Hello,

We build service robots and robot arms that work in places made for people. We need a five-finger dexterous robotic hand, right-hand version, about the size of an adult's, to use handles, tools and switches as they are. We expect to take 1,000 a year.

Each finger must curl on its own. The thumb must bend, and also swing across the palm to face the fingers. Each of these movements should run from end to end within 1 s. A fingertip should press with 10 N and the thumb with 15 N. The hand must lift 5 kg by a handle, and keep its grip if the power fails. The open middle fingertip must bear 78 N pushed toward the back of the hand. A knock on the back of a finger must not break anything. A fingertip sent to the same position should return within 0.5 mm.

Please keep the hand under 240 mm from wrist face to longest fingertip, the palm under 90 mm wide, and the mass under 650 g with its wiring.

Our arm ends in a hollow 38 f7 spigot, 7.5 mm long. It has four radial M3 threads, 90° apart and 4 mm from the joint face. A female M8 five-pole cable connector to IEC 61076-2-104 sits on the spigot's axis and brings 24 V at 2 A, and RS485. The hand works indoors in dry rooms, and must hold smooth objects without slipping. Our technicians should be able to change a finger's drive with hand tools while the hand stays on the arm.

The maker has a general precision workshop with printing, turning, milling, welding and assembly. Outside suppliers do castings, forgings, plastic and rubber mouldings, stampings, laser cutting, springs, gears, grinding, heat treatment, coatings and circuit boards.

Regards

---

**What the fingertip asks of the knuckle**

I let one drive curl a whole finger: 85° at the knuckle and, through links, 90° at a middle joint. A pad 34 mm beyond the middle joint then moves as if on a lever of 66 + 1.06 × 34 = 102 mm. So 10 N at the pad needs about 1.0 N m at the knuckle.

The handle is milder. A quarter of 5 kg, 12.3 N, acts about 27 mm from each knuckle, which makes 0.33 N m. The hard case is 78 N on the open middle fingertip, 72 mm from its knuckle: 5.6 N m, over five times what the drive must give.

**Six pushes from inside the palm**

The hand ends at the wrist, so there is no forearm to hold motors. Tendons could run from the palm, but at a radius of 5 mm they would carry 200 N, and they only pull. A geared motor in each knuckle would have to give 1 N m inside a finger about 15 mm wide. I choose bought linear servos with lead screws that lock themselves, to keep the grip without power or a brake.

The knuckles stand 19.3 mm apart. A folded servo, with its motor beside the screw, is 24.8 mm wide and cannot lie flat at that pitch; on edge it would take most of the palm's 32 mm depth. The in-line type measures 10.8 × 13.2 mm and fits a 13.8 mm bay with a rib beside it. Its rear bearing comes 54 mm from the wrist face, which leaves the neck for the circuit board.

Stroke settles the force. A 10 mm stroke over 85° gives a mean lever of 10 / 1.48 = 6.7 mm, and 0.67 N m from a stalled 100 N servo. The 16 mm version takes a crank of 11.6 mm, uses 15.4 mm of stroke and has a mean lever of 10.4 mm: 1.04 N m stalled, 0.73 N m at the rated 70 N. The lever is 9.9 mm open and 7.2 mm shut, so the handle asks at most 0.33 / 0.0072 = 46 N of a rod.

**A finger that gives way to a knock**

If the rod were pinned to the first segment, a blow from behind would go straight into the screw. Instead the rod turns two rockers, which only push the segment shut. A spring holds the segment against them. A blow folds the finger away from the rockers and squeezes the spring no further than normal closing does.

The spring is a compression coil on a drawbar, so it has no hooks to tire. It opens the finger with 19 N mm, an estimated 1.9 times what the finger's weight needs. The price is a weak opening force, about 0.2 N at the tip.

The servo cannot hold 78 N on an open finger: 5.6 N m on a 9.9 mm lever is 570 N. The first segment therefore rests on a two-pronged horn of the finger base, about 6.5 mm from the knuckle. The horn takes some 860 N on 6.6 mm², or 130 MPa. Shoulders at the middle joint stop the end segment in the same way.

**A thumb that presses and swings**

The thumb's base and middle joints are 56 mm apart, so the in-line servo, 71.7 mm long, cannot lie between them. The folded one can: 44.7 mm from eye to rod tip, 10 mm of stroke, 105 N rated and 150 N stalled. That would leave 14 N at the pad in the thumb's weakest position, so I order this servo with a gear 1.2 times slower: 126 N rated and 180 N stalled. It pushes the middle segment on a 12.6 mm lever, and two pairs of links tie the base and tip to that motion. At the base this makes 180 N × 15.9 mm = 2.9 N m.

A second folded servo lies across the palm and swings the thumb through 75° on a 7.5 mm lever. The swing axis lies in the plane in which the thumb bends, so the pressing force puts no torque on the swing drive.

**Taking out the play**

Joints are hardened, ground 2.46 mm pivots in bronze bushes bored to 2.5 mm. The screw that closes a pivot seats on the pivot's end, so it cannot squeeze the fork. The thumb's base pin has no screw; a cover keeps it in. Springs at the fingers, the thumb and the swing lever hold the remaining play on one side.

**Bringing 78 N to the wrist**

The shells are 1.6 mm PC-ABS and hold no joint. A 6061 frame carries the load. Its neck must stay open for plugs, so I leave two rails, 12.7 mm deep. At their weakest section 78 N × 168 mm = 13.1 N m acts on about 210 mm³, which gives 62 MPa. Two rows of M4 screws, 10.5 mm apart, hold the feet to the flange, with under 0.6 kN on a screw.

The flange is turned from 6061, with a 38 H7 bore, four recessed radial holes for M3 and a male M8 panel connector on its axis.

**Which shapes earn a mould**

Finger and thumb segments have curved skins and inner tunnels, and each hand needs ten. They are die-cast in A380 with 1.5° of draft and slides for the tunnels, and then the joint faces and bores are cut. Silicone moulded onto them, 0.9 to 1.2 mm thick and 3.5 mm at the very tips, gives grip. A rubber pad is bonded to the palm.

The frame, finger bases, servo seats and thumb spine are milled, because bores and seats decide their accuracy. A cast frame would still need every seat machined. The bases and the spine are 7075, since their sections are small. Links and rockers are laser-cut from 301 spring stainless, with reamed eyes. Bushes are turned. Shells and thumb covers are injection-moulded, and the stepped edges where the shells' moulds shut lean 4°.

**Power and leads**

The board sits on the neck. Two 8 V converters feed six fused servo sockets, and thermal pads lead their heat into the frame. Six running servos take 6 × 0.8 A × 8 V = 38 W. All starting at once would draw 4.4 A, over the arm's 2 A and the M8 connector's 3 A. The controller therefore staggers the starts and caps the servos' currents, which keeps the inlet within 2 A.

The finger leads run along the frame to the board. The thumb's lead crosses two joint axes in a loose loop, passes the frame's window and is tied through a 3 mm hole in the rail.

**Building it, and reaching a servo**

Each finger is built on the bench, slid on from the front and screwed from the back. The swing drive goes on before the fingers, then come their servos, the board, the palm shell, the thumb and last the back shell.

To change a finger's servo, take off the back shell (four screws), pull the plug, and remove one seat screw and the clevis pin. The spare needs its seat and rod end fitted beforehand, since the bearing is glued into the seat. The hand stays on the arm.

**Check against the brief**

- Separate curl of each finger, thumb bend and thumb swing: met, with six servos.
- Length: met, 217.8 mm against 240. Palm width: met, 80.7 mm against 90.
- Mass: met by estimate, at about 580 g with wires against 650. My design figure was 540 g.
- Fingertip 10 N: missed at the ends of travel. At 40 mm beyond the middle joint, a stalled servo gives about 10 N in mid-range and 8 N at the ends, before friction. Rated thrust gives about 70% of that. Gearing the servos down to 100 × 10 / 8 = 125 N would stretch the curl to 0.85 × 1.25 = 1.06 s, before friction. Joint friction must be measured first, since it can take mid-range under 10 N too and ask for a still slower gear. Does the buyer prefer that, or 8 N at the ends? The model below doesn't have the slower finger gear, and its release waits for the answer.
- Thumb 15 N: met by calculation, at stall. The standard gear would give 14 N at the weakest position; the slower one gives 14 × 180 / 150 = 16.8 N, which leaves 11% for friction, to be tested. Rated thrust gives 0.7 × 16.8 = 11.8 N there. The gear is a special order, which the servo's supplier must confirm before release.
- 5 kg by a handle: met by calculation when four fingers share it evenly. One finger alone would put about 180 N on its rod, far over the servo's 100 N. As the load is taken up, the controller must therefore even out the four rods by the servos' force sensors, and have the arm set it down again if one stays above its rated 70 N. That control isn't in the model yet and has to be written and proved before release.
- 78 N on the open fingertip: to be tested. The frame's worst spot is a rib between servo seats, estimated at 146 MPa against a yield of 240.
- Full movement in 1 s: 0.85 s for a finger (85° at 100°/s), 0.74 × 180 / 150 = 0.89 s for the thumb's bend with its slower gear, and 0.71 s for its swing, to be tested under load.
- Grip without power: not shown yet. The servos' supplier must confirm that the unpowered lead screws hold 46 N for the handle and, after a stalled press, 100 N in a finger and 180 N in the thumb.
- Knock from behind: to be tested. A finger folded past shut lands on its base.
- Return within 0.5 mm: to be tested. Angles are worked out from servo stroke, with no sensors at the joints.
- 24 V, 2 A: met, by the controller's staggered starts and capped currents. Movements begun together may take longer for it, and only two digits at a time can press at stall, with 2 × 4.4 / 6 = 1.5 A, while the lead screws must hold the others' grip.
- Wrist, plug and RS485: met, with a bore 8 mm deep for the 7.5 mm spigot, screw holes 4 mm from the face, a five-pin plug and a transceiver on the board.
- Dry indoor use: met. The joints are open, so wet or dusty work is excluded.
- Hold on smooth objects: to be tested.
- Drive change on the arm: met for the fingers. The thumb's servos lie deeper.
- 1,000 a year: the processes suit it, with 10,000 castings from six dies. The workshop's hours for 13 milled parts a hand are still to be worked out.

The finger springs are the other weak spot, with an estimated fatigue margin of only 1.2. How many curls does the buyer expect of them? Samples must last that number before release, or the springs must be shot-peened and tested again: heavier wire would lower their mean stress but widen its swing.

design.py (build123d, millimetres) builds the pieces and their assembly, and ends with product, the parts list, where each made piece names the folder of its shop programs. Its other words: bodies: what moves as one, the first standing still; joins: how the copies of a body hold; joints: a tree, each at 0 in the pose drawn; stops: copies that meet at the end of a range; loops: pins that close a linkage; springs: their two ends; order: each copy with the way it comes from, and how far; show: about six seconds of the product at work; stands: false if it is held, hung or bolted down; mounted: what a wall, door or bench holds; hosted: borne by the machine named in part_of; part_of: the larger machine; carries: the load of its use; yearly: how many are made in a year; spec: the ratings, loads, sizes and flows of such a product; drives: what moves each axis; tools: tool points with their payload; harnesses: wires and cables with their ends, holds and runs, cut to length. Part 1 of 3:

FILE: design.py
"""Five-finger right hand: six linear servos, twelve linked joints.

Hand frame: origin in the middle of the wrist face, fingers toward -x, palm toward -y, thumb toward +z.
Finger and thumb frames: origin on the first pivot, x along the digit, y the way it closes, z along the pivots.
"""

import functools
import math
from bisect import bisect
from itertools import accumulate

from build123d import *


def polar(radius, angle, about=(0, 0)):
    return (about[0] + radius * math.cos(math.radians(angle)), about[1] + radius * math.sin(math.radians(angle)))


def heading(a, b):
    return math.degrees(math.atan2(b[1] - a[1], b[0] - a[0]))


def behind(point, span, y):
    """The place at that y which lies span behind the point."""
    return (point[0] - math.sqrt(span**2 - (y - point[1]) ** 2), y)


# ---- General sizes
WRIST_HEIGHT = 42.4
DRAFT = 1.5  # cast and moulded walls lean in from their parting line
SHUT_OFF = 4  # the lean of an edge along which a mould's halves shut on each other
SLOPE, SHUT_SLOPE = math.tan(math.radians(DRAFT)), math.tan(math.radians(SHUT_OFF))
PIVOT_D, PIN_D, BUSH_D = 2.5, 2, 3.5  # reamed bores
RUN, SLIP = 0.04, 0.02  # off the diameter of a ground pivot that runs in its bores, and of a pin that is only pushed into them
PRESS, BUSH_PRESS, DOWEL_OVER = 0.01, 0.02, 0.005  # on the diameter of a ground pin, of a bush's seat, and of an m6 dowel
EYE_PLAY = 0.05  # an eye that runs on a pressed pin is reamed so much over the nominal size
BOND, END_PLAY = 0.02, 0.05  # off a diameter that is set in retaining compound; beside each thrust face
HEAD_D, HEAD_H, HEAD_SEAT_D = 3.8, 0.6, 4
PIVOT_THREAD, PIVOT_THREAD_DEPTH, PIVOT_SCREW_LENGTH = 1.6, 3.6, 3  # the screw seats on the pivot's end, so it cannot squeeze the fork
PIVOT_KEY, PIVOT_KEY_DEPTH, KEY_PILOT_OVER, CHIP_ROOM = 1.3, 1.1, 0.05, 0.4  # a hexagon key in the pivot's head holds it while the screw is turned
BUSH_SHANK, BUSH_FLANGE_D, BUSH_FLANGE_T = 3, 4.2, 0.6  # two in each joint; the flanges are its thrust faces
BUSH_SEAT = 1.75  # so much of the shank is pressed in, dry, which closes the bore by 0.009; the rest is a thinner journal
LEAD_IN, MILL_R = 0.3, 1.6
CLEARANCE_HOLE = {1.6: 1.8, 2: 2.2, 2.2: 2.4, 2.5: 2.7, 4: 4.5}
PITCH = {1.6: 0.35, 2: 0.4, 2.5: 0.45, 3: 0.5, 4: 0.7}
SUNK_HEAD = 2.24  # ISO 10642 head diameter over thread diameter
CLEVIS_RING, CRANK_RING = (1.5, 4, 0.4), (1.9, 4.5, 0.5)  # DIN 6799: groove diameter, outer diameter, thickness
RING_END = 1.3  # a pin with such a ring runs on so far past its grip

# ---- Linear servos
INLINE_STROKE, FOLDED_STROKE = 16, 10
ROD_D, ROD_THREAD, ROD_THREAD_DEPTH, ROD_PROUD, ROD_GUIDED, ROD_NUT = 5, 3, 3, 0.5, 5, (6, 2.5)
SERVO_THICK, SERVO_CORNER = 10.8, 2.2
INLINE_HIGH, INLINE_CASE, INLINE_LENGTH = 13.2, 69.7, 71.7  # the last from the rear bearing to the retracted rod's tip
INLINE_NOSE = (8.4, 10.8, 4.4, 23)  # width, height, under the axis, length
INLINE_OUTLET = (10.5, -6.8)
FOLDED_WIDE, FOLDED_SENSOR, FOLDED_BODY, FOLDED_LENGTH = 24.8, 3.5, (12.7, 41.2), 44.7  # lengths from the rear eye
FOLDED_EYE_R, FOLDED_EYE_HALF = 2.4, 1.5
REAR_OUTLET, FRONT_OUTLET, OUTLET_D = (FOLDED_SENSOR, -3.8), (FOLDED_BODY[1], 14.5), 4
BEARING_D, BEARING_W, BALL_D = 12, 3, 8
ROD_END_REACH, ROD_END_COLLAR, ROD_END_NOSE, ROD_END_CHAMFER, ROD_END_T = 4.2, 1.2, 2.2, 1.2, 1.8
STUD_LENGTH, STUD_RELIEF = 3.1, (2.3, 0.8)
SHIM_T = 0.3  # picked from 0.18 to 0.42, so that the rod end is tight when its tongue lines up
ROD_REACH, TONGUE_SLOT = SHIM_T + ROD_END_REACH, ROD_END_T / 2 + END_PLAY
FINGER_ROD_OUT, THUMB_ROD_OUT, SWING_ROD_OUT = 0.3, 0.15, 0.4  # stroke in reserve when open

# ---- Fingers
FINGERS = {"index": (-136.5, 26.3, 1), "middle": (-136.5, 7, 0), "ring": (-136.5, -12.3, -2.5), "little": (-135.5, -31.6, -3)}  # knuckle x, z, fan
END_LENGTH = {"index": 46.5, "middle": 49.3, "ring": 46.5, "little": 38.5}
SERVO_ROLL = {"index": 1, "middle": 1, "ring": 1, "little": -1}  # the servos lie on their sides, rolled a quarter turn
KNUCKLE_RANGE = 85
KNUCKLE, MIDDLE_JOINT = (0, 0), (32, 2.5)
CRANK_R = 11.6  # 15.4 of stroke; a stalled servo presses with 10 N at the pad, about 8 N at the ends of the range
CRANK_PIN = polar(CRANK_R, -124)
BASE_PIN, END_PIN = polar(5.2, 122), polar(5, -141)  # the crossed links' pins, from the knuckle and from the middle joint
LINK_PIN = (MIDDLE_JOINT[0] + END_PIN[0], MIDDLE_JOINT[1] + END_PIN[1])
SERVO_HEIGHT = 6.3
SERVO_PIVOT = behind(CRANK_PIN, INLINE_LENGTH + FINGER_ROD_OUT + ROD_REACH, -SERVO_HEIGHT)
ROCKER_T, ROCKER_HUB_R, ROCKER_EYE_R, STOP_FACE = 1, 2.75, 2.2, -1.5
# Coils of music wire: outer diameter, wire, active turns, and stretch as fitted (negative if squeezed)
FINGER_COIL = (5.1, 0.5, 21, -18.5)  # 5.8 N open: 19 N mm, 1.9 times what the finger's weight asks; 7.9 N shut or folded; 630 to 860 MPa in the wire
GUIDE_LEAN, SPRING_SEATS = -3, (4, 25.5)  # the anchor's bar points to the middle of the link pin's swing; the spring's ends along it, finger open
ANCHOR_T, GUIDE_HALF, ANCHOR_NECK = 1.2, 1.8, (2.5, 4.3)  # the anchor also keeps the rockers' hubs apart; its neck passes over the link pin
HANGER_T, HANGER_HALF, HANGER_PILOT, HANGER_PLAY = 0.5, 0.6, 1.5, 0.03  # one on each side of the anchor, inside the spring
SPRING_HEAD, SPRING_HEAD_R, EYE_WALL = 1, 0.2, 0.8  # the heads that seat the spring, their root radius, and the wall round the eyes
LINK_T, LINK_W, LINK_EYE_R = 1, 2.6, 2
TONGUE_HALF, LUG_HALF, LUG_R, PIN_LUG_R, LUG_SEAT_D = 2.6, 3.8, 3, 2.1, 6  # the links lie beside the tongue, the bushes' flanges on the lug
CAST_LUG_HALF, LUG_FLAT, HOOK_SLOT, WAIST_R = 4, -1, 1.25, 1
FORK_HALF = LUG_HALF + BUSH_FLANGE_T + END_PLAY
FORK_WIDE, FORK_REACH = 3.8, 2.3  # the milled faces in a cast fork: half width, and reach past the pivot
PIN_WIDE, PIN_REACH = 7.2, 5.3  # they run on so far where the ends of a link pin pass
PLAIN_FORK, KNUCKLE_FORK, END_FORK = (-FORK_WIDE, FORK_WIDE, FORK_REACH), (-FORK_WIDE, PIN_WIDE, PIN_REACH), (-PIN_WIDE, FORK_WIDE, PIN_REACH)
TUNNEL_HALF, TUNNEL_WAIST, TUNNEL_R = 4.25, 16, 0.8  # as cast; the half width holds at both pivots
EAR_R, JOINT_GAP = 3.5, 0.35
STOP_GAP, STOP_EDGE = 0.1, -6.4  # the shoulders of the open middle joint
HORN_TOP, HORN_INNER, HORN_OUTER, HORN_ROOT = -8.2, 2.65, 3.9, -4  # the open finger rests on the horn, which keeps its load off the servo
KNUCKLE_GRIP, MIDDLE_GRIP, THUMB_GRIP = 12.8, 11.6, 15.6
SLEEVE_T, PAD_T = 0.9, 1.2
TIP_CAP, TIP_DOME, TIP_CUSHION = 18.5, 7.5, 3.5
# Rows: x, back, palm side, half width, fullness
FIRST_ROWS = [(-8, -7.5, 8.2, 6.4, 4.5), (0, -8.2, 8.5, 7, 4), (7, -8.3, 8.5, 7.5, 2.9), (18, -8.3, 8.3, 7.4, 2.7), (26, -8.1, 8, 7.1, 2.9), (31, -7.8, 8, 6.4, 3.4), (37, -7.2, 8, 6, 3.8)]
END_ROOT_ROWS = [(-1, -9.6, 5.4, 6.1, 3), (7, -8.8, 5.8, 6.4, 2.6)]
END_ROWS = [(0.33, -7.2, 6, 6.2, 2.4), (0.49, -5.3, 4.8, 5.8, 2.2), (0.61, -3.7, 6, 5.8, 2.1), (0.75, -1.7, 7.7, 5.6, 2.1), (1, 1.2, 9.4, 4.7, 2.1)]  # x as a share of the length
BACK_FLAT = 0.3  # so much is taken off the crest of the back, which leaves a flat between two creases
END_SET = 0.22  # a shorter end segment bends so much less for each millimetre
BASE_HALF, BASE_FACE, BASE_WALL, BASE_FOOT = 6.5, -10, 3, (-29, 7.6)
BASE_NECK = (-2.2, 5.6)  # a finger that is folded past shut lands on the neck's palm side before its spring anchor meets the pin lug
BASE_SCREWS, BASE_SCREW_D = [(-18, 0), (-25.5, 0)], 2.5  # driven from the back, under the servo's nose
LINK_ROOM, ROCKER_SLIT = (-5.2, 2.2), (TONGUE_SLOT + ROCKER_T + END_PLAY, 2.95, 143)  # the slit's half width, and its floor's distance and bearing
CLEVIS_SEAT = TONGUE_SLOT + ROCKER_T
SEAT_R, SEAT_T, SEAT_FOOT, SEAT_FOOT_T, SEAT_FOOT_HALF = 7.2, 4.5, -8.3, 3.2, 2.5
SEAT_SCREWS = [(-5.6, 0)]

# ---- Thumb
SWING_AXIS, SWING_OPEN, SWING_RANGE = (-60, -17, 20.5), 11, 75
SWING_LEVER_R, LEVER_FRONT, SWING_PLANE = 7.5, 1.8, -59.3
SWING_PIN = polar(SWING_LEVER_R, -SWING_RANGE / 2, SWING_AXIS[1:])
SWING_SERVO_EYE = behind(SWING_PIN[::-1], FOLDED_LENGTH + SWING_ROD_OUT + ROD_REACH, -11)[::-1]
SWING_COIL, SWING_HOOK_X, SWING_ANCHOR, LEVER_PIN_SEAT = (5.2, 0.7, 36, 12), -62.9, (-83, -8, -36.8), 4.3  # 9 to 15 N keep the swing's play on one side
HOOK_WIRE, HOOK_R, HOOK_LENGTH, HOOK_LEG = 0.8, 1.6, 10, 3.5  # the wire hook between that spring and the lever pin
HOOK_SHIFT = 0.1  # the pull draws the hook so far off the middle of its pin
THUMB_OFFSET, THUMB_LEAN, THUMB_RANGE = 12, 31, 35
THUMB_BASE, THUMB_MIDDLE, THUMB_END = (0, 0), (55.5, 7), (78, 5)
THUMB_CRANK = (10.9, 67)
THUMB_CRANK_PIN, THUMB_LINK_PIN = polar(*THUMB_CRANK), (53.2, 0)
THUMB_ROD_PIN = polar(12.6, -106, THUMB_MIDDLE)  # the rod pushes the middle segment: 9.8 of stroke, and 17 to 20 N at the pad when stalled
THUMB_SERVO_EYE = behind(THUMB_ROD_PIN, FOLDED_LENGTH + THUMB_ROD_OUT + ROD_REACH, -5.5)
HEAD_PIN, TIP_PIN = polar(5.2, 88, THUMB_MIDDLE), polar(5.4, -135, THUMB_END)
TIP_COIL = (4.2, 0.6, 20, 4.4)  # 6 to 12 N; with the torsion spring it holds all the thumb's play on the gripping side
TORSION_WIRE, TORSION_R, TORSION_PITCH, TORSION_TURNS, TORSION_LEG, TORSION_WIND = 0.9, 2.7, 0.94, 6, 13, 40  # 46 to 87 N mm, with 1400 MPa in the wire
ARBOR_D, ARBOR_BORE = 4.2, 2.6  # the coil's bore of 4.5 closes to 4.4 at full bend
THUMB_LINK_T, THUMB_LINK_W, THUMB_LINK_EYE_R = 0.8, 3.2, 2.4
BLOCK_HALF, BLOCK_ENDS, BLOCK_SLOT, LEVER_SLIT = 5.5, (-3.2, 6.2), (5.2, 3.15), -2.7
ARBOR_LENGTH = 2 * (BLOCK_HALF - BUSH_SHANK) - 4 * END_PLAY
BRACKET_R, BRACKET_PADS, BRACKET_WEB, BRACKET_FOOT = 4.5, -10, -6.2, (-71.6, -52)
BRACKET_GAP = (SWING_AXIS[0] - BLOCK_ENDS[1] - BUSH_FLANGE_T - END_PLAY, SWING_AXIS[0] - BLOCK_ENDS[0] + BUSH_FLANGE_T + END_PLAY)
BRACKET_LUGS = (BRACKET_GAP[0] - BUSH_SHANK, BRACKET_GAP[1] + BUSH_SHANK)
SWING_GRIP, SET_SCREW_AT, SET_SCREW_D = BRACKET_LUGS[1] - BRACKET_LUGS[0] + 4 * END_PLAY, 3.7, 3
BRACKET_SCREWS = [(-69.2, 21.5), (-54.3, 22.5)]
POST_SCREWS, POST_FOOT, POST_FOOT_T, POST_R = [(-68, -30.5), (-68, -24.5)], (-71, -65.1, -22), 6, 2.6
SPINE_INNER, SPINE_OUTER, SPINE_FORK, SPINE_BRIDGE, SPINE_HEAD = 6.45, 7.7, (5.6, -3.45), (10, 14.5, 0.6, 2.6), (45, 48.2, 4, 11.5)
SPINE_HEAD_HALF, EYE_SEAT, HOOK_SLIT = 6.1, FOLDED_EYE_HALF + END_PLAY, ((59, 0), 8, 0.7)
THUMB_FORK_HALF = SPINE_HEAD_HALF + BUSH_FLANGE_T + END_PLAY
COVER_WALL, COVER_SEAT = 1.2, 8.7
SPINE_SCREWS = [(47.4, 9.4), (42.8, -4.8)]
COVER_SCREWS = [*SPINE_SCREWS, THUMB_SERVO_EYE]
COVER_ROWS = [(-6, -10.9, 15, 9.2, 6), (4, -12.9, 16, 9.3, 6), (16, -13.8, 16.6, 9.3, 3.3), (35, -13.6, 16.7, 9.3, 3), (44, -12.9, 16.8, 9.3, 5), (54, -11.2, 15.6, 9.2, 5), (65, -9, 14, 8.5, 4.2)]
THUMB_MIDDLE_ROWS = [(47, -8.4, 14.6, 8.5, 5), (57, -8.4, 14.6, 8.5, 5), (64, -8, 14.4, 8.4, 3.3), (72, -6.6, 13.4, 7.7, 3), (78, -5, 12.2, 6.9, 3.3), (83, -4, 11.8, 6.5, 3.6)]
THUMB_TIP_ROWS = [(77, -4.8, 11.4, 7.7, 2.7), (84, -3.4, 12, 8, 2.5), (92, -0.6, 12.6, 7.6, 2.3), (104.8, 3, 12.1, 6.3, 2.2)]
THUMB_TIP_FLATS = [(76, 7.3), (106, 5.8)]  # x, half width over the tip's flat sides

# ---- Palm and wrist
# Rows: x, little-finger side, thumb side, back, palm side, fullness of the palm side and of the back
PALM_ROWS = [(-141, -40, 35, 15.4, 9, 7, 7), (-128, -41.8, 37, 17.7, 10.8, 7, 6.6), (-120, -42.2, 37.7, 18.2, 12.2, 7, 6), (-104, -42.4, 38.3, 19.1, 13.2, 5.5, 4.9),
             (-88, -42.4, 38.1, 20.2, 14.8, 5, 4), (-72, -41.8, 37.4, 21.4, 18, 4.6, 3.8), (-58, -40, 36.4, 22.6, 20.8, 4.2, 3.6), (-50, -38.2, 35.6, 23.5, 22.2, 3.5, 3.2),
             (-43.5, -31.5, 30.4, 24.4, 23.5, 2.6, 2.4), (-37, -28.4, 27.8, 25.4, 25, 2.2, 2.1), (-24, -28, 27.3, 26.6, 26.6, 2, 2), (-7.8, -26.3, 26.3, 26.3, 26.3, 2, 2)]
PALM_SECTIONS = 40
SHELL_WALL, SEAM, SEAM_LIP, LIP_PLAY = 1.6, -0.4, 1.2, 0.1
SHELL_FRONT, HOOD_FRONT, HOOD_NOTCH = -127, -139, -134.5
FRONT_LIP = -8  # the palm shell's front edge turns in to this level, and carries the dividers between the fingers
LEDGE, LEDGE_T = [(-130.5, -40), (-126, -39.5), (-126, -37.4), (-130.5, -39.2)], 1.2  # a short divider outside the little finger
DIP_R, DIP_LINE = 5, ((-142, 13), (-120, 19.4))  # the hollows between the knuckles run out along this line
CRANK_ROOM, CRANK_HOLLOW_R, CRANK_HOLLOW_HALF = 0.5, 6, 6  # the gap over a rod end at the top of its swing; radius and half length of the hollow that gives it
SCOOP_ROWS = [(-8.3, -86, -50.6, 22, 10), (-12.5, -95.6, -50.3, 15, 18), (-17, -97, -50, 10.8, 24), (-22, -100, -49.6, 6.8, 28), (-30, -105, -49, 2, 32)]  # y, front, rear, low side, corner
WINDOW, LEAD_NOTCH = (-74.2, -51.6, 9.6, 27.5), (-54.8, -47.2, 14.2, 24.3)
PALM_PAD_T, PALM_PAD_EDGE_R = 1.2, 0.8
PALM_PAD_OUTLINE = [(-126, -39, 1), (-100, -39.2, 60), (-72, -38, 40), (-53.5, -33.5, 6), (-52.5, 5.2, 1), (-68, 4, 30), (-88, 12, 25), (-96.8, 23, 18), (-99.4, 36, 3), (-126, 35.4, 1)]
BACK_SCREWS = [(-119, 33.5), (-76, 33.6), (-119, -38.2), (-76, -36.9)]
BACK_SCREW_SEAT, PALM_SCREW_RECESS = 10.5, 4.5
PALM_SCREWS, PALM_PILOT_DEPTH = [(-118, 16.1), (-118, -21.1)], 7
NECK_SCREWS, NECK_SCREW_SEAT, NECK_PILOT_DEPTH = [(-16, 19.7), (-16, -19.7)], 2.2, 6.5
FLANGE_D, FLANGE_RING, FLANGE_LENGTH, FLANGE_SPIGOT_D = 52, 7.8, 12, 49.1
WRIST_BORE, WRIST_BORE_DEPTH = 38, 8
WRIST_HOLE_D, WRIST_RECESS_D, WRIST_HOLE_X, WRIST_SCREW_SEAT = 3.5, 6, -4, 21.7
FLANGE_SCREWS = [(y, side * z) for y, z in ((0, 13.5), (-10.5, 8.8)) for side in (1, -1)]  # y, z: two rows; the rated 15.4 N m pulls 0.6 kN on a screw with 2.5 kN of preload
FLANGE_SCREW_D, FLANGE_DOWELS = 4, [(-2.5, 7), (-2.5, -7)]
FLANGE_POCKET = (21.8, 3.5, 10.5, 50)  # radius, width, depth and arc of the four lightening pockets
SOCKET_THREAD, SOCKET_BODY, SOCKET_NOTCH = (8, 0.5), 7.5, 4.6  # on the wrist's axis
FRAME_PALM, FRAME_BACK, FRAME_NECK, FRAME_END = -4, 5, 4.2, -FLANGE_LENGTH
RAIL_LEVEL, FOOT_LEVEL, FOOT_HALF, FOOT_FRONT = -8.5, -14, 13, -21  # the neck's rails and feet stand out on the palm side
RAIL_PLANS = [[(0, 0), (0, 23.6), (-50, 23.6, 1), (-50, 16, 1), (-30, 16), (-30, 0)], [(0, 0), (-38, 0), (-38, -21.8, 2.1), (-53, -21.8, 1), (-53, -24.8, 1), (0, -24.8)]]
FRAME_STEP, BAY_WINDOW, BAY_WINDOW_REAR = -47, (-35, -4.6, 7, 3), {"index": -62, "middle": -76, "ring": -76, "little": -62}
FRAME_WINDOW = [(-42.6, -17.6, 2.2), (FOOT_FRONT, -17.6, 2.2), (FOOT_FRONT, 17.6, 2.2), (-28, 17.6, 6), (-35, 20, 6), (-42.6, 20, 2.2)]  # every plug passes through it
BAY, BAY_STEP, BAY_FLOOR, NOSE_FLOOR, REGISTER = (-5.7, 8.1), -33, -1, 0.6, 0.6
TIE_HOLE, TIE_HOLE_D = (-34.5, -2, 24.3), 3  # through the rail's neutral axis, for the tie that holds the thumb's lead
RIB_FRONT = -109  # the tray's ribs end here
RIB_CHAMFER, RIB_CHAMFER_ENDS, RIB_CHAMFER_R = 0.8, (9.5, 17.5), 1.5  # clears the servo's cable outlet, which dips as the finger shuts; its ends are from the rear bearing
BOARD_T = 1.6
BOARD_OUTLINE = [(-43.8, -18.4, 1), (-29, -18.4, 1), (-27, -22.9, 1.5), (-21.9, -22.9, 1.5), (-21.9, -17.3, 1), (-12.6, -17.3, 1), (-12.6, 17.3, 1), (-21.9, 17.3, 1), (-21.9, 22.9, 1.5), (-27, 22.9, 1.5),
                 (-29, 17.3, 1), (-33, 17.3, 1), (-33, 12, 1), (-43.8, 12, 1), (-43.8, 2.3, 1), (-49.5, 2.3, 2.5), (-49.5, -3.7, 2.5), (-43.8, -3.7, 1)]
BOARD_SCREWS = [(-46.6, -0.7), (-24.6, -20.1), (-24.6, 20.1)]
SERVO_SOCKETS, SWING_SOCKET, SUPPLY_SOCKET = [(-35, 9 - 5.8 * k) for k in range(5)], (-30.9, 3), (-25.3, -5)  # their first pins
GAP_PAD, GAP_PAD_T, GAP_PADS = (8, 11), 1, [(-17, -11), (-17, 11)]  # they lead the converters' heat into the frame

# ---- Frames
HAND = Pos(0, 0, WRIST_HEIGHT)
FINGER_AT = {name: Pos(x, 0, z) * Rot(0, fan, 0) * Rot(0, 0, 180) for name, (x, z, fan) in FINGERS.items()}
SWIVEL_AT = Pos(*SWING_AXIS) * Rot(90 + SWING_OPEN, 0, 0) * Rot(0, 0, 90)
THUMB_AT = SWIVEL_AT * Pos(THUMB_OFFSET, 0) * Rot(0, 0, THUMB_LEAN)


# ---- Planes and sketches
def at_x(x):
    """Sketch coordinates y, z; it extrudes toward +x."""
    return Plane.YZ.offset(x)


def at_y(y):
    """Sketch coordinates x, z; it extrudes toward -y."""
    return Plane.XZ.offset(-y)


def at_z(z):
    return Plane.XY.offset(z)


def upward(edges):
    face = Face(Wire(edges))
    return face if face.normal_at().Z > 0 else -face


def outline(*corners):
    """A polygon through corners (x, y) or (x, y, radius)."""
    points, ends, edges = [Vector(*c[:2]) for c in corners], [], []
    for k, corner in enumerate(corners):
        p = points[k]
        if len(corner) < 3 or not corner[2]:
            ends.append((p, None, p))
            continue
        a, b = (points[k - 1] - p).normalized(), (points[(k + 1) % len(points)] - p).normalized()
        half = math.acos(a.dot(b)) / 2
        run = corner[2] / math.tan(half)
        ends.append((p + a * run, p + (a + b).normalized() * corner[2] * (1 / math.sin(half) - 1), p + b * run))
    for (start, middle, end), following in zip(ends, ends[1:] + ends[:1]):
        if middle is not None:
            edges.append(Edge.make_three_point_arc(start, middle, end))
        if (following[0] - end).length > 1e-6:
            edges.append(Edge.make_line(end, following[0]))
    return upward(edges)


def rect(x0, x1, y0, y1, radius=0):
    return outline((x0, y0, radius), (x1, y0, radius), (x1, y1, radius), (x0, y1, radius))


def disc(centre, radius):
    return Pos(*centre) * Face(Wire.make_circle(radius))


def belt(*circles):
    """The outline of a band round circles (centre, radius), listed anticlockwise."""
    pairs = list(zip(circles, circles[1:] + circles[:1]))
    normals = [heading(a, b) - math.degrees(math.acos((ra - rb) / math.dist(a, b))) for (a, ra), (b, rb) in pairs]
    edges = []
    for k, ((a, ra), (b, rb)) in enumerate(pairs):
        wrap = (normals[k] - normals[k - 1]) % 360
        edges.append(Edge.make_three_point_arc(*(polar(ra, normals[k - 1] + wrap * f, a) for f in (0, 0.5, 1))))
        edges.append(Edge.make_line(polar(ra, normals[k], a), polar(rb, normals[k], b)))
    return upward(edges)


def waist(first, second, radius):
    """The web that rounds the notch between two circles (centre, radius), on the left of the way from the first to the second."""
    (a, ra), (b, rb) = first, second
    span = math.dist(a, b)
    centre = polar(ra + radius, heading(a, b) + math.degrees(math.acos((span**2 + (ra + radius) ** 2 - (rb + radius) ** 2) / (2 * span * (ra + radius)))), a)
    return outline(a, b, centre) - disc(centre, radius)


def along_finger(name):
    """Places a sketch (along the finger, across it) in the palm's plan."""
    x, z, fan = FINGERS[name]
    return Pos(x, z) * Rot(0, 0, 180 - fan)


def in_plan(spots, shift=0):
    return [tuple((along_finger(name) * Pos(x + shift, z)).position)[:2] for name in FINGERS for x, z in spots]


def facing(spots, y, way):
    """Hole positions (x, z) on a face at y that looks along +y or -y."""
    return [Plane((x, y, z), z_dir=(0, way, 0)) for x, z in spots]


def pillar(start, way, length, d, draft=1):
    """A boss or core pin that widens from d at its start."""
    return Solid.make_cone(d / 2, d / 2 + length * math.tan(math.radians(draft)), length, Plane(start, z_dir=way))


def flared(top, x0, x1, y0, y1, depth):
    """A block that widens from its rectangle on the plane top, at the angle of a shut-off."""
    more = abs(depth) * SHUT_SLOPE
    with BuildPart() as block:
        loft([top * rect(x0, x1, y0, y1), top.offset(depth) * rect(x0 - more, x1 + more, y0 - more, y1 + more)], ruled=True)
    return block.part


def channel(*stations):
    """A cored passage along x through stations (x, y0, y1, half width, corner radius)."""
    return Solid.make_loft([(at_x(x) * rect(y0, y1, -half, half, r)).outer_wire() for x, y0, y1, half, r in stations], ruled=True)


def tapped(mouth, d, depth):
    """A blind thread below the plane mouth, drilled two pitches deeper."""
    inward = Plane(mouth.origin, z_dir=-mouth.z_dir)
    return Solid.make_cylinder(d / 2, depth, inward) + Solid.make_cylinder((d - PITCH[d]) / 2, depth + 2 * PITCH[d], inward)


def pivot_seat(at, grip):
    """A reamed pivot bore with a spot face for each head."""
    with BuildPart() as seat:
        extrude(disc(at, PIVOT_D / 2), grip / 2, both=True)
        for side in (1, -1):
            extrude(at_z(side * grip / 2) * disc(at, HEAD_SEAT_D / 2), side * 3)
    return seat.part


def fork_seat(at, half, way, fork):
    """The faces on which the bushes' flanges run, milled into a cast fork from its open end."""
    (x, y), (low, high, reach) = at, fork
    with BuildPart() as seat:
        extrude(at_x(x - way * reach) * rect(y + low, y + high, -half, half, MILL_R), way * 15)
    return seat.part


def bush_seat(at):
    """A reamed bore for two bushes, with a spot face for each flange."""
    with BuildPart() as seat:
        extrude(disc(at, BUSH_D / 2), LUG_HALF, both=True)
        for side in (1, -1):
            extrude(at_z(side * LUG_HALF) * disc(at, LUG_SEAT_D / 2), side)
    return seat.part


# ---- Sculpted bodies
def section(x, y0, y1, z0, z1, upper, lower, slope, side):
    """The outline across x: two superellipses of the given fullness, which lean in from z = 0 by the draft."""
    y, half, edges = (y0 + y1) / 2, (y1 - y0) / 2, []
    for high, power in ((z1, upper), (z0, lower)):
        lean = min(slope * abs(high), 0.6 * half)
        turns = [k * math.pi / 400 for k in range(401)]
        rise = [abs(math.sin(t)) ** (2 / power) if 0 < k < 400 else 0 for k, t in enumerate(turns)]
        fine = [Vector(x, y + (half - lean * r) * math.copysign(abs(math.cos(t)) ** (2 / power), math.cos(t)), high * r) for t, r in zip(turns, rise)]
        run = [0, *accumulate((b - a).length for a, b in zip(fine, fine[1:]))]
        spots = [(bisect(run, s := run[-1] * k / 12) - 1, s) for k in range(1, 12)]
        points = [fine[0], *(fine[i] + (fine[i + 1] - fine[i]) * ((s - run[i]) / (run[i + 1] - run[i])) for i, s in spots), fine[-1]]
        ways = [Vector(0, -lean, way * high).normalized() * (run[-1] / 12) for way in (1, -1)]
        edges.append(Edge.make_spline(points, ways, parameters=list(range(13)), scale=False))
    return Wire([edges[side < 0], Edge.make_line((x, y0, 0), (x, y1, 0))] if side else edges)


def domed(a, b, depth):
    """Rows that run on from a toward b and close in a dome there."""
    out = []
    for f in (1, 0.99, 0.97, 0.93, 0.87, 0.8, 0.7, 0.6, 0.5, 0.4, 0.3, 0.2, 0.12):
        back = depth * (1 - math.sqrt(1 - f * f)) / (b[0] - a[0])
        x, y0, y1, z0, z1, *fullness = (v + (u - v) * back for u, v in zip(a, b))
        y = (y0 + y1) / 2
        out.append((x, y + (y0 - y) * f, y + (y1 - y) * f, z0 * f, z1 * f, *fullness))
    return out


def even(rows, count):
    """Rows at even steps, on curves that pass through the given ones and never overshoot them."""
    steps = [math.hypot(b[0] - a[0], max(abs(v - u) for u, v in zip(a[1:5], b[1:5]))) for a, b in zip(rows, rows[1:])]
    rates = [[(v - u) / h for u, v in zip(a, b)] for a, b, h in zip(rows, rows[1:], steps)]
    slopes = [rates[0], *([2 * p * q / (p + q) if p * q > 0 else 0 for p, q in zip(a, b)] for a, b in zip(rates, rates[1:])), rates[-1]]
    out = []
    for i in range(count):
        s, k = i * sum(steps) / (count - 1), 0
        while k < len(steps) - 1 and s > steps[k]:
            s, k = s - steps[k], k + 1
        t, h = s / steps[k], steps[k]
        out.append([(1 + 2 * t) * (1 - t) ** 2 * a + t * (1 - t) ** 2 * h * p + t * t * (3 - 2 * t) * b + t * t * (t - 1) * h * q
                    for a, b, p, q in zip(rows[k], rows[k + 1], slopes[k], slopes[k + 1])])
    return out


def steepness(rows, k, column):
    a, b = rows[max(k - 1, 0)], rows[min(k + 1, len(rows) - 1)]
    return math.hypot(1, (b[column] - a[column]) / (b[0] - a[0]))


def body(rows, wall=0, dome=0, side=0, count=20, at=Plane.XY, slope=SLOPE):
    """A smooth solid along x through rows (x, y0, y1, z0, z1, fullness above, below). With a wall: the room inside it, which runs past the open ends."""
    if wall:
        rows = [[r[0], *(r[i] + wall * steepness(rows, k, i) * (1 if i % 2 else -1) for i in range(1, 5)), *r[5:]] for k, r in enumerate(rows)]
        rows[0][0] -= wall
        rows[-1][0] += -TIP_CUSHION if dome else wall
    rows = even([*rows[:-1], *domed(*rows[-2:], dome - 2.5 * wall)] if dome else rows, count)
    return Solid.make_loft([at * section(*r, slope * min(max(steepness(rows, k, 1), steepness(rows, k, 2)), 4), side) for k, r in enumerate(rows)])


def digit(rows, wall=0, dome=0, side=0, slope=SLOPE):
    return body([(x, y0, y1, -half, half, n, n) for x, y0, y1, half, n in rows], wall, dome, side, 28 if dome else 14, slope=slope)


@functools.cache
def palm_body(wall=0):
    return body([(x, z0, z1, -back, palm, *n) for x, z0, z1, back, palm, *n in PALM_ROWS], wall, count=PALM_SECTIONS, at=Plane.XZ)


# ---- Fingers
def tunnel_half(x):
    return TUNNEL_HALF - SLOPE * (TUNNEL_WAIST - abs(x - TUNNEL_WAIST))


def first_segment_cores():
    """What the rear and the front slide keep free: the slot for the base, and the tunnel for links and spring."""
    slot = channel((-12, -3, 12, tunnel_half(-12), TUNNEL_R), (5.3, -3, 11.5, tunnel_half(5.3), TUNNEL_R))
    crank = channel((-12, -12, 3, tunnel_half(-12), TUNNEL_R), (STOP_FACE, -11.5, 3, tunnel_half(STOP_FACE), TUNNEL_R))
    ears = channel((25.6, 0, 7.6, tunnel_half(25.6), TUNNEL_R), (40, 0, 8.2, tunnel_half(40), TUNNEL_R))
    narrowest = (TUNNEL_WAIST, -4.6, 5.5, tunnel_half(TUNNEL_WAIST), TUNNEL_R)
    return [slot, crank, channel((-12, -5.6, 6.5, tunnel_half(-12), TUNNEL_R), narrowest)], [ears, channel(narrowest, (40, -5.4, 6.3, tunnel_half(40), TUNNEL_R))]


def finger_sleeve_zone():
    """Side view of the sleeve: the notch leaves a white panel on the back, round at its front end."""
    return outline((6, -12), (10.5, -12), (10.5, -2.6, 1), (22.5, -3.2, 8), (27.8, -8.8), (27.8, -12), (30, -12), (29.8, -2.5, 5), (24.8, 3.5, 6), (23.6, 12), (6, 12))


def make_finger_sleeve():
    with BuildPart() as sleeve:
        add(digit(FIRST_ROWS))
        extrude(finger_sleeve_zone(), 12, both=True, taper=-DRAFT, mode=Mode.INTERSECT)
        add(digit(FIRST_ROWS, SLEEVE_T), mode=Mode.SUBTRACT)
    return sleeve.part


def bed_for(zone, inner):
    """What a segment gives up to its rubber."""
    with BuildPart() as bed:
        extrude(zone, 12, both=True, taper=-DRAFT)
        add(inner, mode=Mode.SUBTRACT)
    return bed.part


def drafted(side_view, shoulder):
    """A side view that leans in from the parting line, but for the shoulder that a slide forms square."""
    with BuildPart() as prism:
        extrude(side_view, 12, both=True, taper=DRAFT)
        extrude(shoulder, 12, both=True)
    return prism.part


@functools.cache
def first_segment_casting():
    x, y = MIDDLE_JOINT
    side_view = outline((-7, -9.5, 8), (x - STOP_GAP, -9.5), (x - STOP_GAP, y - EAR_R), (x + EAR_R, y - EAR_R, EAR_R), (x + EAR_R, y + EAR_R, EAR_R),
                        (x - 6.1, y + EAR_R), (x - 7.2, 9.5), (-7, 9.5, 6.5))
    with BuildPart() as casting:
        add(digit(FIRST_ROWS))
        add(drafted(side_view, rect(x - 3, x - STOP_GAP, -9, y + STOP_EDGE)), mode=Mode.INTERSECT)
        add(bed_for(finger_sleeve_zone(), digit(FIRST_ROWS, SLEEVE_T)), mode=Mode.SUBTRACT)
        for cores in first_segment_cores():
            add(cores, mode=Mode.SUBTRACT)
    return casting.part


def make_first_segment():
    with BuildPart() as segment:
        add(first_segment_casting())
        add([fork_seat(KNUCKLE, FORK_HALF, -1, KNUCKLE_FORK), fork_seat(MIDDLE_JOINT, FORK_HALF, 1, END_FORK)], mode=Mode.SUBTRACT)
        add([pivot_seat(KNUCKLE, KNUCKLE_GRIP), pivot_seat(MIDDLE_JOINT, MIDDLE_GRIP)], mode=Mode.SUBTRACT)
        extrude(disc(BASE_PIN, CLEARANCE_HOLE[2] / 2), -10, mode=Mode.SUBTRACT)  # the link pin goes in through here
    return segment.part


def end_rows(length):
    less = END_SET * (END_LENGTH["middle"] - length)
    return END_ROOT_ROWS + [(share * length, y0 - less * share, y1 - less * share, half, n) for share, y0, y1, half, n in END_ROWS]


@functools.cache
def fingertip(length):
    """The outer form of an end segment with its pad. The flat on its back runs out before the tip's cap."""
    rows = end_rows(length)
    root, middle, cap = ((x, back + cut) for (x, back, *_), cut in ((rows[0], BACK_FLAT), (rows[2], BACK_FLAT), (rows[5], -BACK_FLAT)))
    with BuildPart() as form:
        add(digit(rows, dome=TIP_DOME))
        with BuildSketch():
            with BuildLine():
                ThreePointArc(root, middle, cap)
                Polyline(cap, (60, cap[1]), (60, 14), (-3, 14), (-3, root[1]), root)
            make_face()
        extrude(amount=12, both=True, taper=DRAFT, mode=Mode.INTERSECT)
    return form.part


def finger_pad_zone(length):
    """Side view of the pad: the palm side, and the whole tip."""
    cap = length - TIP_CAP
    return outline((7.6, 14), (7.2, -1.6, 4.5), (cap - 1.2, 0.13 * cap - 3.2, 2), (cap + 2, -13), (60, -13), (60, 14))


def finger_pad(length):
    with BuildPart() as pad:
        add(fingertip(length))
        extrude(finger_pad_zone(length), 12, both=True, taper=-DRAFT, mode=Mode.INTERSECT)
        add(digit(end_rows(length), PAD_T, TIP_DOME), mode=Mode.SUBTRACT)
    return pad.part


def end_segment_core(length):
    """The slide that leaves the slot for the spring's hangers, and goes on to hollow the segment."""
    return channel((-10, -6.4, 4, HOOK_SLOT + 10 * SLOPE, 0.8), (1, -6.1, 3.6, HOOK_SLOT - SLOPE, 0.8), (0.3 * length, -4, 2.3, HOOK_SLOT - 0.3 * length * SLOPE, 0.7))


def end_lugs(pivot, pin):
    """A tongue that holds the link pin, waisted to clear the spring, and the wider lug for the bushes, which is cut back where the links pass."""
    x, y = pivot
    root = [((x + 1.2, y - 4.4), 1.5), ((x + 4.5, y + 1), 1.5)]
    with BuildPart() as lugs:
        extrude(belt((pivot, LUG_R), *root), CAST_LUG_HALF, both=True, taper=DRAFT)
        split(bisect_by=at_x(x + LUG_FLAT))
        with BuildSketch():
            add([belt((pivot, LUG_R), *root), belt((pin, PIN_LUG_R), root[0]), waist((pin, PIN_LUG_R), (pivot, LUG_R), WAIST_R)])
        extrude(amount=TONGUE_HALF, both=True, taper=DRAFT)
    return lugs.part


@functools.cache
def end_segment_casting(length):
    with BuildPart() as casting:
        add(fingertip(length))
        add(drafted(outline((0, -12), (58, -12), (58, 12), (6.7, 12), (3.8, 1.2), (0, -1)), rect(0, 3, -11, STOP_EDGE)), mode=Mode.INTERSECT)
        extrude(disc((0, 0), EAR_R + JOINT_GAP), 12, both=True, taper=-DRAFT, mode=Mode.SUBTRACT)
        add(bed_for(finger_pad_zone(length), digit(end_rows(length), PAD_T, TIP_DOME)), mode=Mode.SUBTRACT)
        add(end_lugs((0, 0), END_PIN))
        add(end_segment_core(length), mode=Mode.SUBTRACT)
    return casting.part


def reamed_end(casting, pivot, pin):
    with BuildPart() as segment:
        add(casting)
        add(bush_seat(pivot), mode=Mode.SUBTRACT)
        with Locations(pin):
            Hole(PIN_D / 2, TONGUE_HALF)
    return segment.part


def end_segment(length):
    return reamed_end(end_segment_casting(length), (0, 0), END_PIN)


def make_end_segment():
    return end_segment(END_LENGTH["index"])


def make_long_end_segment():
    return end_segment(END_LENGTH["middle"])


def make_short_end_segment():
    return end_segment(END_LENGTH["little"])


def make_finger_pad():
    return finger_pad(END_LENGTH["index"])


def make_long_finger_pad():
    return finger_pad(END_LENGTH["middle"])


def make_short_finger_pad():
    return finger_pad(END_LENGTH["little"])


def finger_base_blank():
    """A foot under the frame, a wall before its edge, a solid neck, and the lug with its stop horn."""
    rear, under, (low, high) = BASE_FACE - BASE_WALL, -FRAME_PALM - REGISTER, BASE_NECK
    with BuildPart() as base:
        with BuildSketch() as side_view:
            add(outline((BASE_FOOT[0], under), (rear, under), (rear, low), (BASE_FACE + 0.6, low, 2.2), (-4.5, HORN_TOP, 1), (STOP_FACE, HORN_TOP), (STOP_FACE, high), (BASE_FACE, high, MILL_R),
                        (BASE_FACE, BASE_FOOT[1], 0.4), (*BASE_FOOT, 0.5)))
            add([disc(KNUCKLE, LUG_R), disc(BASE_PIN, PIN_LUG_R), waist((BASE_PIN, PIN_LUG_R), (KNUCKLE, LUG_R), MILL_R)])
            fillet(side_view.vertices().sort_by_distance((STOP_FACE, -LUG_R))[0], MILL_R)
            add(disc((rear - 0.8, under - 1.3), MILL_R), mode=Mode.SUBTRACT)  # relief for the frame's edge
        extrude(amount=BASE_HALF, both=True)
        for side in (1, -1):
            extrude(at_z(side * HORN_OUTER) * rect(BASE_FACE, 10, -10, 10), side * 5, mode=Mode.SUBTRACT)
            extrude(at_z(side * TONGUE_HALF) * rect(LINK_ROOM[0], 10, LINK_ROOM[1], 12, 2.2), side * 5, mode=Mode.SUBTRACT)
    return base.part


def make_finger_base():
    half, floor, bearing = ROCKER_SLIT
    with BuildPart() as base:
        add(finger_base_blank())
        extrude(Rot(0, 0, bearing) * rect(-15, floor, -15, 15), half, both=True, mode=Mode.SUBTRACT)
        extrude(rect(-15, 5, -15, HORN_ROOT), HORN_INNER, both=True, mode=Mode.SUBTRACT)
        add(bush_seat(KNUCKLE), mode=Mode.SUBTRACT)
        with Locations(BASE_PIN):
            Hole(PIN_D / 2)
        with Locations(facing(BASE_SCREWS, BASE_FOOT[1], 1)):
            Hole(BASE_SCREW_D / 2, 5)
    return base.part


def make_rocker():
    """One of a pair: hub, crank eye, and the face that pushes the first segment shut. The rod end swings into its throat."""
    x, y = CRANK_PIN
    with BuildPart() as rocker:
        with BuildSketch():
            add([disc(KNUCKLE, ROCKER_HUB_R), disc(CRANK_PIN, ROCKER_EYE_R)])
            add(outline(polar(ROCKER_EYE_R, -62, CRANK_PIN), (STOP_FACE, y + 0.2, 1), (STOP_FACE, -4.9, 0.3), polar(ROCKER_HUB_R, -49), polar(ROCKER_HUB_R, 171),
                        (x + 2.6, y + ROCKER_EYE_R, 1), (x, y + ROCKER_EYE_R)))
        extrude(amount=ROCKER_T)
        for at, d in ((KNUCKLE, BUSH_D), (CRANK_PIN, PIN_D)):
            with Locations(at):
                Hole(d / 2)
    return rocker.part


def link(a, b, thickness=LINK_T, width=LINK_W, eye_r=LINK_EYE_R, bore=PIN_D + EYE_PLAY):
    length = math.dist(a, b)
    with BuildPart() as bar:
        with BuildSketch() as blank:
            with Locations((0, 0), (length, 0)):
                Circle(eye_r)
            Rectangle(length, width, align=(Align.MIN, Align.CENTER))
            fillet([v for v in blank.vertices() if abs(abs(v.Y) - width / 2) < 1e-6], 3)
        extrude(amount=thickness)
        with Locations((0, 0), (length, 0)):
            Hole(bore / 2)
    return bar.part


def make_finger_link():
    return link(BASE_PIN, LINK_PIN)


def make_spring_anchor():
    """Lies on both pivots of the first segment. Its bar guides the spring, whose front end bears on the head; the base's pin lug swings into its hollow."""
    seat, head, (low, high) = SPRING_SEATS[1], FINGER_COIL[0] / 2, ANCHOR_NECK
    front = polar(math.dist(KNUCKLE, MIDDLE_JOINT), heading(KNUCKLE, MIDDLE_JOINT) - GUIDE_LEAN)
    eyes = ((KNUCKLE, PIVOT_D), (front, CLEARANCE_HOLE[PIVOT_D]))
    lug = polar(math.hypot(*BASE_PIN), heading(KNUCKLE, BASE_PIN) - KNUCKLE_RANGE - GUIDE_LEAN)
    with BuildPart() as anchor:
        with BuildSketch() as blank:
            add(outline((0, -GUIDE_HALF), (seat, -GUIDE_HALF, SPRING_HEAD_R), (seat, -head), (seat + SPRING_HEAD, -head, 0.5), (seat + SPRING_HEAD, low, 1), (front[0], low),
                        (front[0], high), (seat, high, 1.5), (seat, GUIDE_HALF, SPRING_HEAD_R), (0, GUIDE_HALF)))
            add([disc(at, d / 2 + EYE_WALL) for at, d in eyes])
            add(disc(lug, PIN_LUG_R + JOINT_GAP), mode=Mode.SUBTRACT)
            fillet(blank.vertices().sort_by_distance(lug)[:2], 2)
        extrude(amount=ANCHOR_T)
        for at, d in eyes:
            with Locations(at):
                Hole(d / 2)
    return anchor.part


def make_spring_hanger():
    """A drawbar: it swivels on the end segment's link pin and reaches back through the spring, whose rear end sits on its pilot and head."""
    seat, head, bore = math.dist(LINK_PIN, SPRING_ENDS[0]), FINGER_COIL[0] / 2, PIN_D + EYE_PLAY
    side = [(0, HANGER_HALF, 0), (seat - 2 * HANGER_PILOT, HANGER_HALF, 1), (seat - HANGER_PILOT, HANGER_PILOT, 1), (seat, HANGER_PILOT, SPRING_HEAD_R), (seat, head, 0),
            (seat + SPRING_HEAD, head, 0.5)]
    with BuildPart() as hanger:
        with BuildSketch() as blank:
            add([outline(*side, *((x, -y, r) for x, y, r in reversed(side))), disc((0, 0), bore / 2 + EYE_WALL)])
            fillet([v for v in blank.vertices() if v.X < bore and abs(abs(v.Y) - HANGER_HALF) < 1e-6], 0.5)
        extrude(amount=HANGER_T)
        Hole(bore / 2)
    return hanger.part


def extension_spring(ends, outer, wire, _turns, _stretch):
    """As fitted, along z; its ends are the middle of the wire in each loop."""
    length, r = math.dist(*ends), (outer - wire) / 2
    with BuildPart() as spring:
        revolve(Plane.XZ * rect(outer / 2 - wire, outer / 2, 2 * r, length - 2 * r), Axis.Z)
        for end, way in ((0, 1), (length, -1)):
            with Locations((0, 0, end + way * r)):
                Torus(r, wire / 2, rotation=(90, 0, 0))
            with Locations((0, 0, end + way * (2 * r + wire / 2))):
                Box(wire, 2 * r, wire)
        extrude(disc((0, 0), outer), length, mode=Mode.INTERSECT)
    return spring.part

def spanning(a, b, short_of_a, short_of_b):
    along = (Vector(b) - Vector(a)).normalized()
    return tuple(Vector(a) + along * short_of_a), tuple(Vector(b) - along * short_of_b)


SWING_HOOK_AT = (SWING_HOOK_X, *SWING_PIN)
SPRING_ENDS = [polar(seat, GUIDE_LEAN) for seat in SPRING_SEATS]
FINGER_SPRING = (SPRING_ENDS, *FINGER_COIL)
TIP_SPRING = (spanning(THUMB_LINK_PIN, TIP_PIN, -(PIVOT_D - RUN + TIP_COIL[1]) / 2, -(PIN_D + TIP_COIL[1]) / 2), *TIP_COIL)
SWING_SPRING = (spanning(SWING_ANCHOR, SWING_HOOK_AT, -(PIVOT_D + SWING_COIL[1]) / 2, HOOK_SHIFT + HOOK_LENGTH + HOOK_R - (HOOK_WIRE + SWING_COIL[1]) / 2), *SWING_COIL)


def make_finger_spring():
    """A compression spring as fitted, along z. Anchor and hangers squeeze it as the finger shuts, so it has no hooks to tire."""
    outer, wire, *_ = FINGER_COIL
    with BuildPart() as spring:
        revolve(Plane.XZ * rect(outer / 2 - wire, outer / 2, 0, math.dist(*SPRING_ENDS)), Axis.Z)
    return spring.part


def make_thumb_tip_spring():
    return extension_spring(*TIP_SPRING)


def make_swing_spring():
    return extension_spring(*SWING_SPRING)


def make_swing_hook():
    """A C of spring wire, which reaches between the bracket and the servo's rod; the middles of its bends lie on x."""
    with BuildPart() as hook:
        with BuildLine() as path:
            for x, way in ((0, 1), (HOOK_LENGTH, -1)):
                Line((x, HOOK_R), (x + way * HOOK_LEG, HOOK_R))
                CenterArc((x, 0), HOOK_R, 90, way * 180)
            Line((0, -HOOK_R), (HOOK_LENGTH, -HOOK_R))
        sweep(at_x(HOOK_LEG) * disc((HOOK_R, 0), HOOK_WIRE / 2), path.wire())
    return hook.part


def make_joint_bush():
    """The flange bears on z = 0. The journal leads the seat into its bore, and at a knuckle it carries a rocker."""
    bore, journal, seat, flange, edge = PIVOT_D / 2, (BUSH_D - RUN) / 2, (BUSH_D + BUSH_PRESS) / 2, BUSH_FLANGE_D / 2, LEAD_IN / 2
    with BuildPart() as bush:
        revolve(Plane.XZ * outline((bore, -BUSH_SHANK), (journal - edge, -BUSH_SHANK), (journal, edge - BUSH_SHANK), (journal, -BUSH_SEAT), (seat, edge - BUSH_SEAT), (seat, 0),
                                   (flange, 0), (flange, BUSH_FLANGE_T), (bore, BUSH_FLANGE_T)), Axis.Z)
    return bush.part


def make_rod_end():
    """A tongue with an M3 stud; its shoulder lies on z = 0."""
    r, neck, relief, top = ROD_THREAD / 2, STUD_RELIEF[0] / 2, STUD_RELIEF[1], ROD_END_REACH + ROD_END_NOSE
    half_section = outline((0, -STUD_LENGTH), (r - LEAD_IN, -STUD_LENGTH), (r, LEAD_IN - STUD_LENGTH), (r, -relief), (neck, -relief), (neck, 0), (ROD_D / 2, 0),
                           (ROD_D / 2, top - ROD_END_CHAMFER), (ROD_D / 2 - ROD_END_CHAMFER, top), (0, top))
    with BuildPart() as end:
        revolve(Plane.XZ * half_section, Axis.Z)
        for side in (1, -1):
            extrude(at_x(side * ROD_END_T / 2) * rect(-ROD_D, ROD_D, ROD_END_COLLAR, top), side * ROD_D, mode=Mode.SUBTRACT)
        extrude(at_x(0) * disc((0, ROD_END_REACH), (PIN_D + EYE_PLAY) / 2), ROD_D, both=True, mode=Mode.SUBTRACT)
    return end.part


def servo_seat_blank():
    """About the middle of the bearing. The foot's end bears on the frame and takes the thrust."""
    floor, front = SERVO_HEIGHT - BAY_FLOOR, BEARING_W / 2
    with BuildPart() as seat:
        extrude(at_x(front) * outline((floor, -SEAT_R), (floor, SEAT_R), (-SEAT_R, SEAT_R, SEAT_R), (-SEAT_R, -SEAT_R, SEAT_R)), -SEAT_T)
        extrude(rect(SEAT_FOOT, front, floor - SEAT_FOOT_T, floor), SEAT_FOOT_HALF, both=True)
    return seat.part


def make_servo_seat():
    with BuildPart() as seat:
        add(servo_seat_blank())
        with Locations(at_x(BEARING_W / 2)):
            CounterBoreHole(BALL_D / 2, BEARING_D / 2, BEARING_W, SEAT_T)
            Cone(BEARING_D / 2, BEARING_D / 2 + LEAD_IN, LEAD_IN, align=(Align.CENTER, Align.CENTER, Align.MAX), mode=Mode.SUBTRACT)
        with Locations(facing(SEAT_SCREWS, 0, 1)):
            Hole(CLEARANCE_HOLE[BASE_SCREW_D] / 2)
    return seat.part


def headed_pin(d, length):
    """The head bears on z = 0."""
    with BuildPart() as pin:
        revolve(Plane.XZ * outline((0, -length), (d / 2 - 0.15, -length), (d / 2, 0.4 - length), (d / 2, 0), (HEAD_D / 2, 0), (HEAD_D / 2, HEAD_H), (0, HEAD_H)), Axis.Z)
    return pin.part


def pivot(grip):
    """A hardened and ground pin as long as the fork is wide, with a key socket in its head, tapped for the screw that forms its second head."""
    with BuildPart() as pin:
        add(headed_pin(PIVOT_D - RUN, grip))
        add(tapped(Plane((0, 0, -grip), z_dir=(0, 0, -1)), PIVOT_THREAD, PIVOT_THREAD_DEPTH), mode=Mode.SUBTRACT)
        extrude(at_z(HEAD_H) * disc((0, 0), (PIVOT_KEY + KEY_PILOT_OVER) / 2), -PIVOT_KEY_DEPTH - CHIP_ROOM, mode=Mode.SUBTRACT)
        with BuildSketch(at_z(HEAD_H)):
            RegularPolygon(PIVOT_KEY / 2, 6, major_radius=False)
        extrude(amount=-PIVOT_KEY_DEPTH, mode=Mode.SUBTRACT)
    return pin.part


def make_knuckle_pivot():
    return pivot(KNUCKLE_GRIP)


def make_middle_pivot():
    return pivot(MIDDLE_GRIP)


def make_thumb_pivot():
    return pivot(THUMB_GRIP)


def make_swing_shaft():
    return pivot(SWING_GRIP)


EYE_PIN = (PIVOT_D + PRESS, 8)
LEVER_PIN = (PIN_D + PRESS, LEVER_PIN_SEAT - BLOCK_ENDS[0])
THUMB_BASE_PIN = (PIVOT_D - RUN, SPINE_OUTER + COVER_SEAT)
CRANK_PIN_SEAT = BLOCK_HALF + THUMB_LINK_T + 2 * END_PLAY
# Pins with a retaining ring: diameter, grip between head and ring, and the ring
THUMB_CRANK_SHAFT = (PIVOT_D - RUN, 2 * CRANK_PIN_SEAT, CRANK_RING)
CLEVIS_PIN = (PIN_D - SLIP, 2 * CLEVIS_SEAT, CLEVIS_RING)


def make_eye_pin():
    return headed_pin(*EYE_PIN)


def make_lever_pin():
    return headed_pin(*LEVER_PIN)


def make_thumb_base_pin():
    return headed_pin(*THUMB_BASE_PIN)


def ringed_pin(d, grip, ring):
    floor, _, thickness = ring
    with BuildPart() as pin:
        add(headed_pin(d, grip + RING_END))
        revolve(Plane.XZ * rect(floor / 2, d, -grip - thickness - END_PLAY, -grip), Axis.Z, mode=Mode.SUBTRACT)
    return pin.part


def make_thumb_crank_pin():
    return ringed_pin(*THUMB_CRANK_SHAFT)


def make_clevis_pin():
    # Joins a finger's rod end to its rockers, and comes out from the back of the hand
    return ringed_pin(*CLEVIS_PIN)


def make_thumb_eye_pin():
    """Carries the thumb servo's rear eye, and a cover screw in each end."""
    with BuildPart() as pin:
        extrude(disc((0, 0), EYE_PIN[0] / 2), SPINE_OUTER, both=True)
        chamfer(pin.edges().filter_by(GeomType.CIRCLE), LEAD_IN / 2)
        add([tapped(Plane((0, 0, side * SPINE_OUTER), z_dir=(0, 0, side)), PIVOT_THREAD, PIVOT_THREAD_DEPTH) for side in (1, -1)], mode=Mode.SUBTRACT)
    return pin.part


# ---- Thumb
def make_thumb_bracket():
    _, y, z = SWING_AXIS
    foot, top, (toe, heel) = FRAME_PALM + REGISTER, y - BRACKET_R, BRACKET_FOOT
    half_views = [[(end, foot), (end, BRACKET_PADS), (lug, BRACKET_PADS), (lug, top), (gap, top), (gap, BRACKET_WEB)] for end, lug, gap in zip(BRACKET_FOOT, BRACKET_LUGS, BRACKET_GAP)]
    with BuildPart() as bracket:
        extrude(at_z(z) * outline(*half_views[0], *reversed(half_views[1])), BRACKET_R, both=True)
        extrude(at_x(toe) * outline((foot, z - BRACKET_R), (foot, z + BRACKET_R), (top, z + BRACKET_R, BRACKET_R), (top, z - BRACKET_R, BRACKET_R)), heel - toe, mode=Mode.INTERSECT)
        extrude(at_x(toe) * disc((y, z), BUSH_D / 2), heel - toe, mode=Mode.SUBTRACT)
        add([tapped(mouth, 2, 4.4) for mouth in facing(BRACKET_SCREWS, foot, 1)], mode=Mode.SUBTRACT)
    return bracket.part


BLOCK_CRANK_PIN = polar(THUMB_CRANK[0], THUMB_CRANK[1] + THUMB_LEAN, (THUMB_OFFSET, 0))
BLOCK_LEVER_PIN = polar(SWING_LEVER_R, 270 - SWING_OPEN - SWING_RANGE / 2)


def swivel_block_blank():
    """About the swing axis, which is y here; x points out along the thumb. The torsion spring lies between its cheeks."""
    (rear, front), (cx, cy), (slot_end, slot_half) = BLOCK_ENDS, BLOCK_CRANK_PIN, BLOCK_SLOT
    side_view = outline((-3.2, rear), (THUMB_OFFSET + 3.5, rear, 3), (cx + 2.2, cy + 2.6, 2.6), (cx - 2.5, cy + 2.6, 2.6), (cx - 3.6, front, MILL_R), (-3.2, front))
    end_view = outline((20, BLOCK_HALF), (-2.7, BLOCK_HALF, 1.2), (-3.2, -1.3, 3), (1, -BLOCK_HALF, 3), (20, -BLOCK_HALF))
    with BuildPart() as block:
        extrude(side_view, BLOCK_HALF, both=True)
        extrude(at_y(0) * end_view, 20, both=True, mode=Mode.INTERSECT)
        extrude(at_y(LEVER_FRONT) * belt(((0.5, -3.2), 2.2), (BLOCK_LEVER_PIN, 2.3)), LEVER_FRONT - rear)
        extrude(at_y(0) * disc((-4.3, -1), MILL_R), 20, both=True, mode=Mode.SUBTRACT)  # the rod end's collar swings in here
        extrude(at_y(0) * rect(slot_end, 25, -slot_half, slot_half), 20, both=True, mode=Mode.SUBTRACT)
    return block.part


def make_swivel_block():
    with BuildPart() as block:
        add(swivel_block_blank())
        extrude(at_y(SWING_AXIS[0] - SWING_PLANE) * rect(-10, LEVER_SLIT, -10, 10), TONGUE_SLOT, both=True, mode=Mode.SUBTRACT)
        for at, d in (((0, 0), PIVOT_D), (BLOCK_LEVER_PIN, PIN_D)):
            extrude(at_y(0) * disc(at, d / 2), 10, both=True, mode=Mode.SUBTRACT)
        for at, d in (((THUMB_OFFSET, 0), BUSH_D), (BLOCK_CRANK_PIN, PIVOT_D)):
            with Locations(at):
                Hole(d / 2)
        extrude(disc((0, SET_SCREW_AT), SET_SCREW_D / 2), 10, mode=Mode.SUBTRACT)
    return block.part
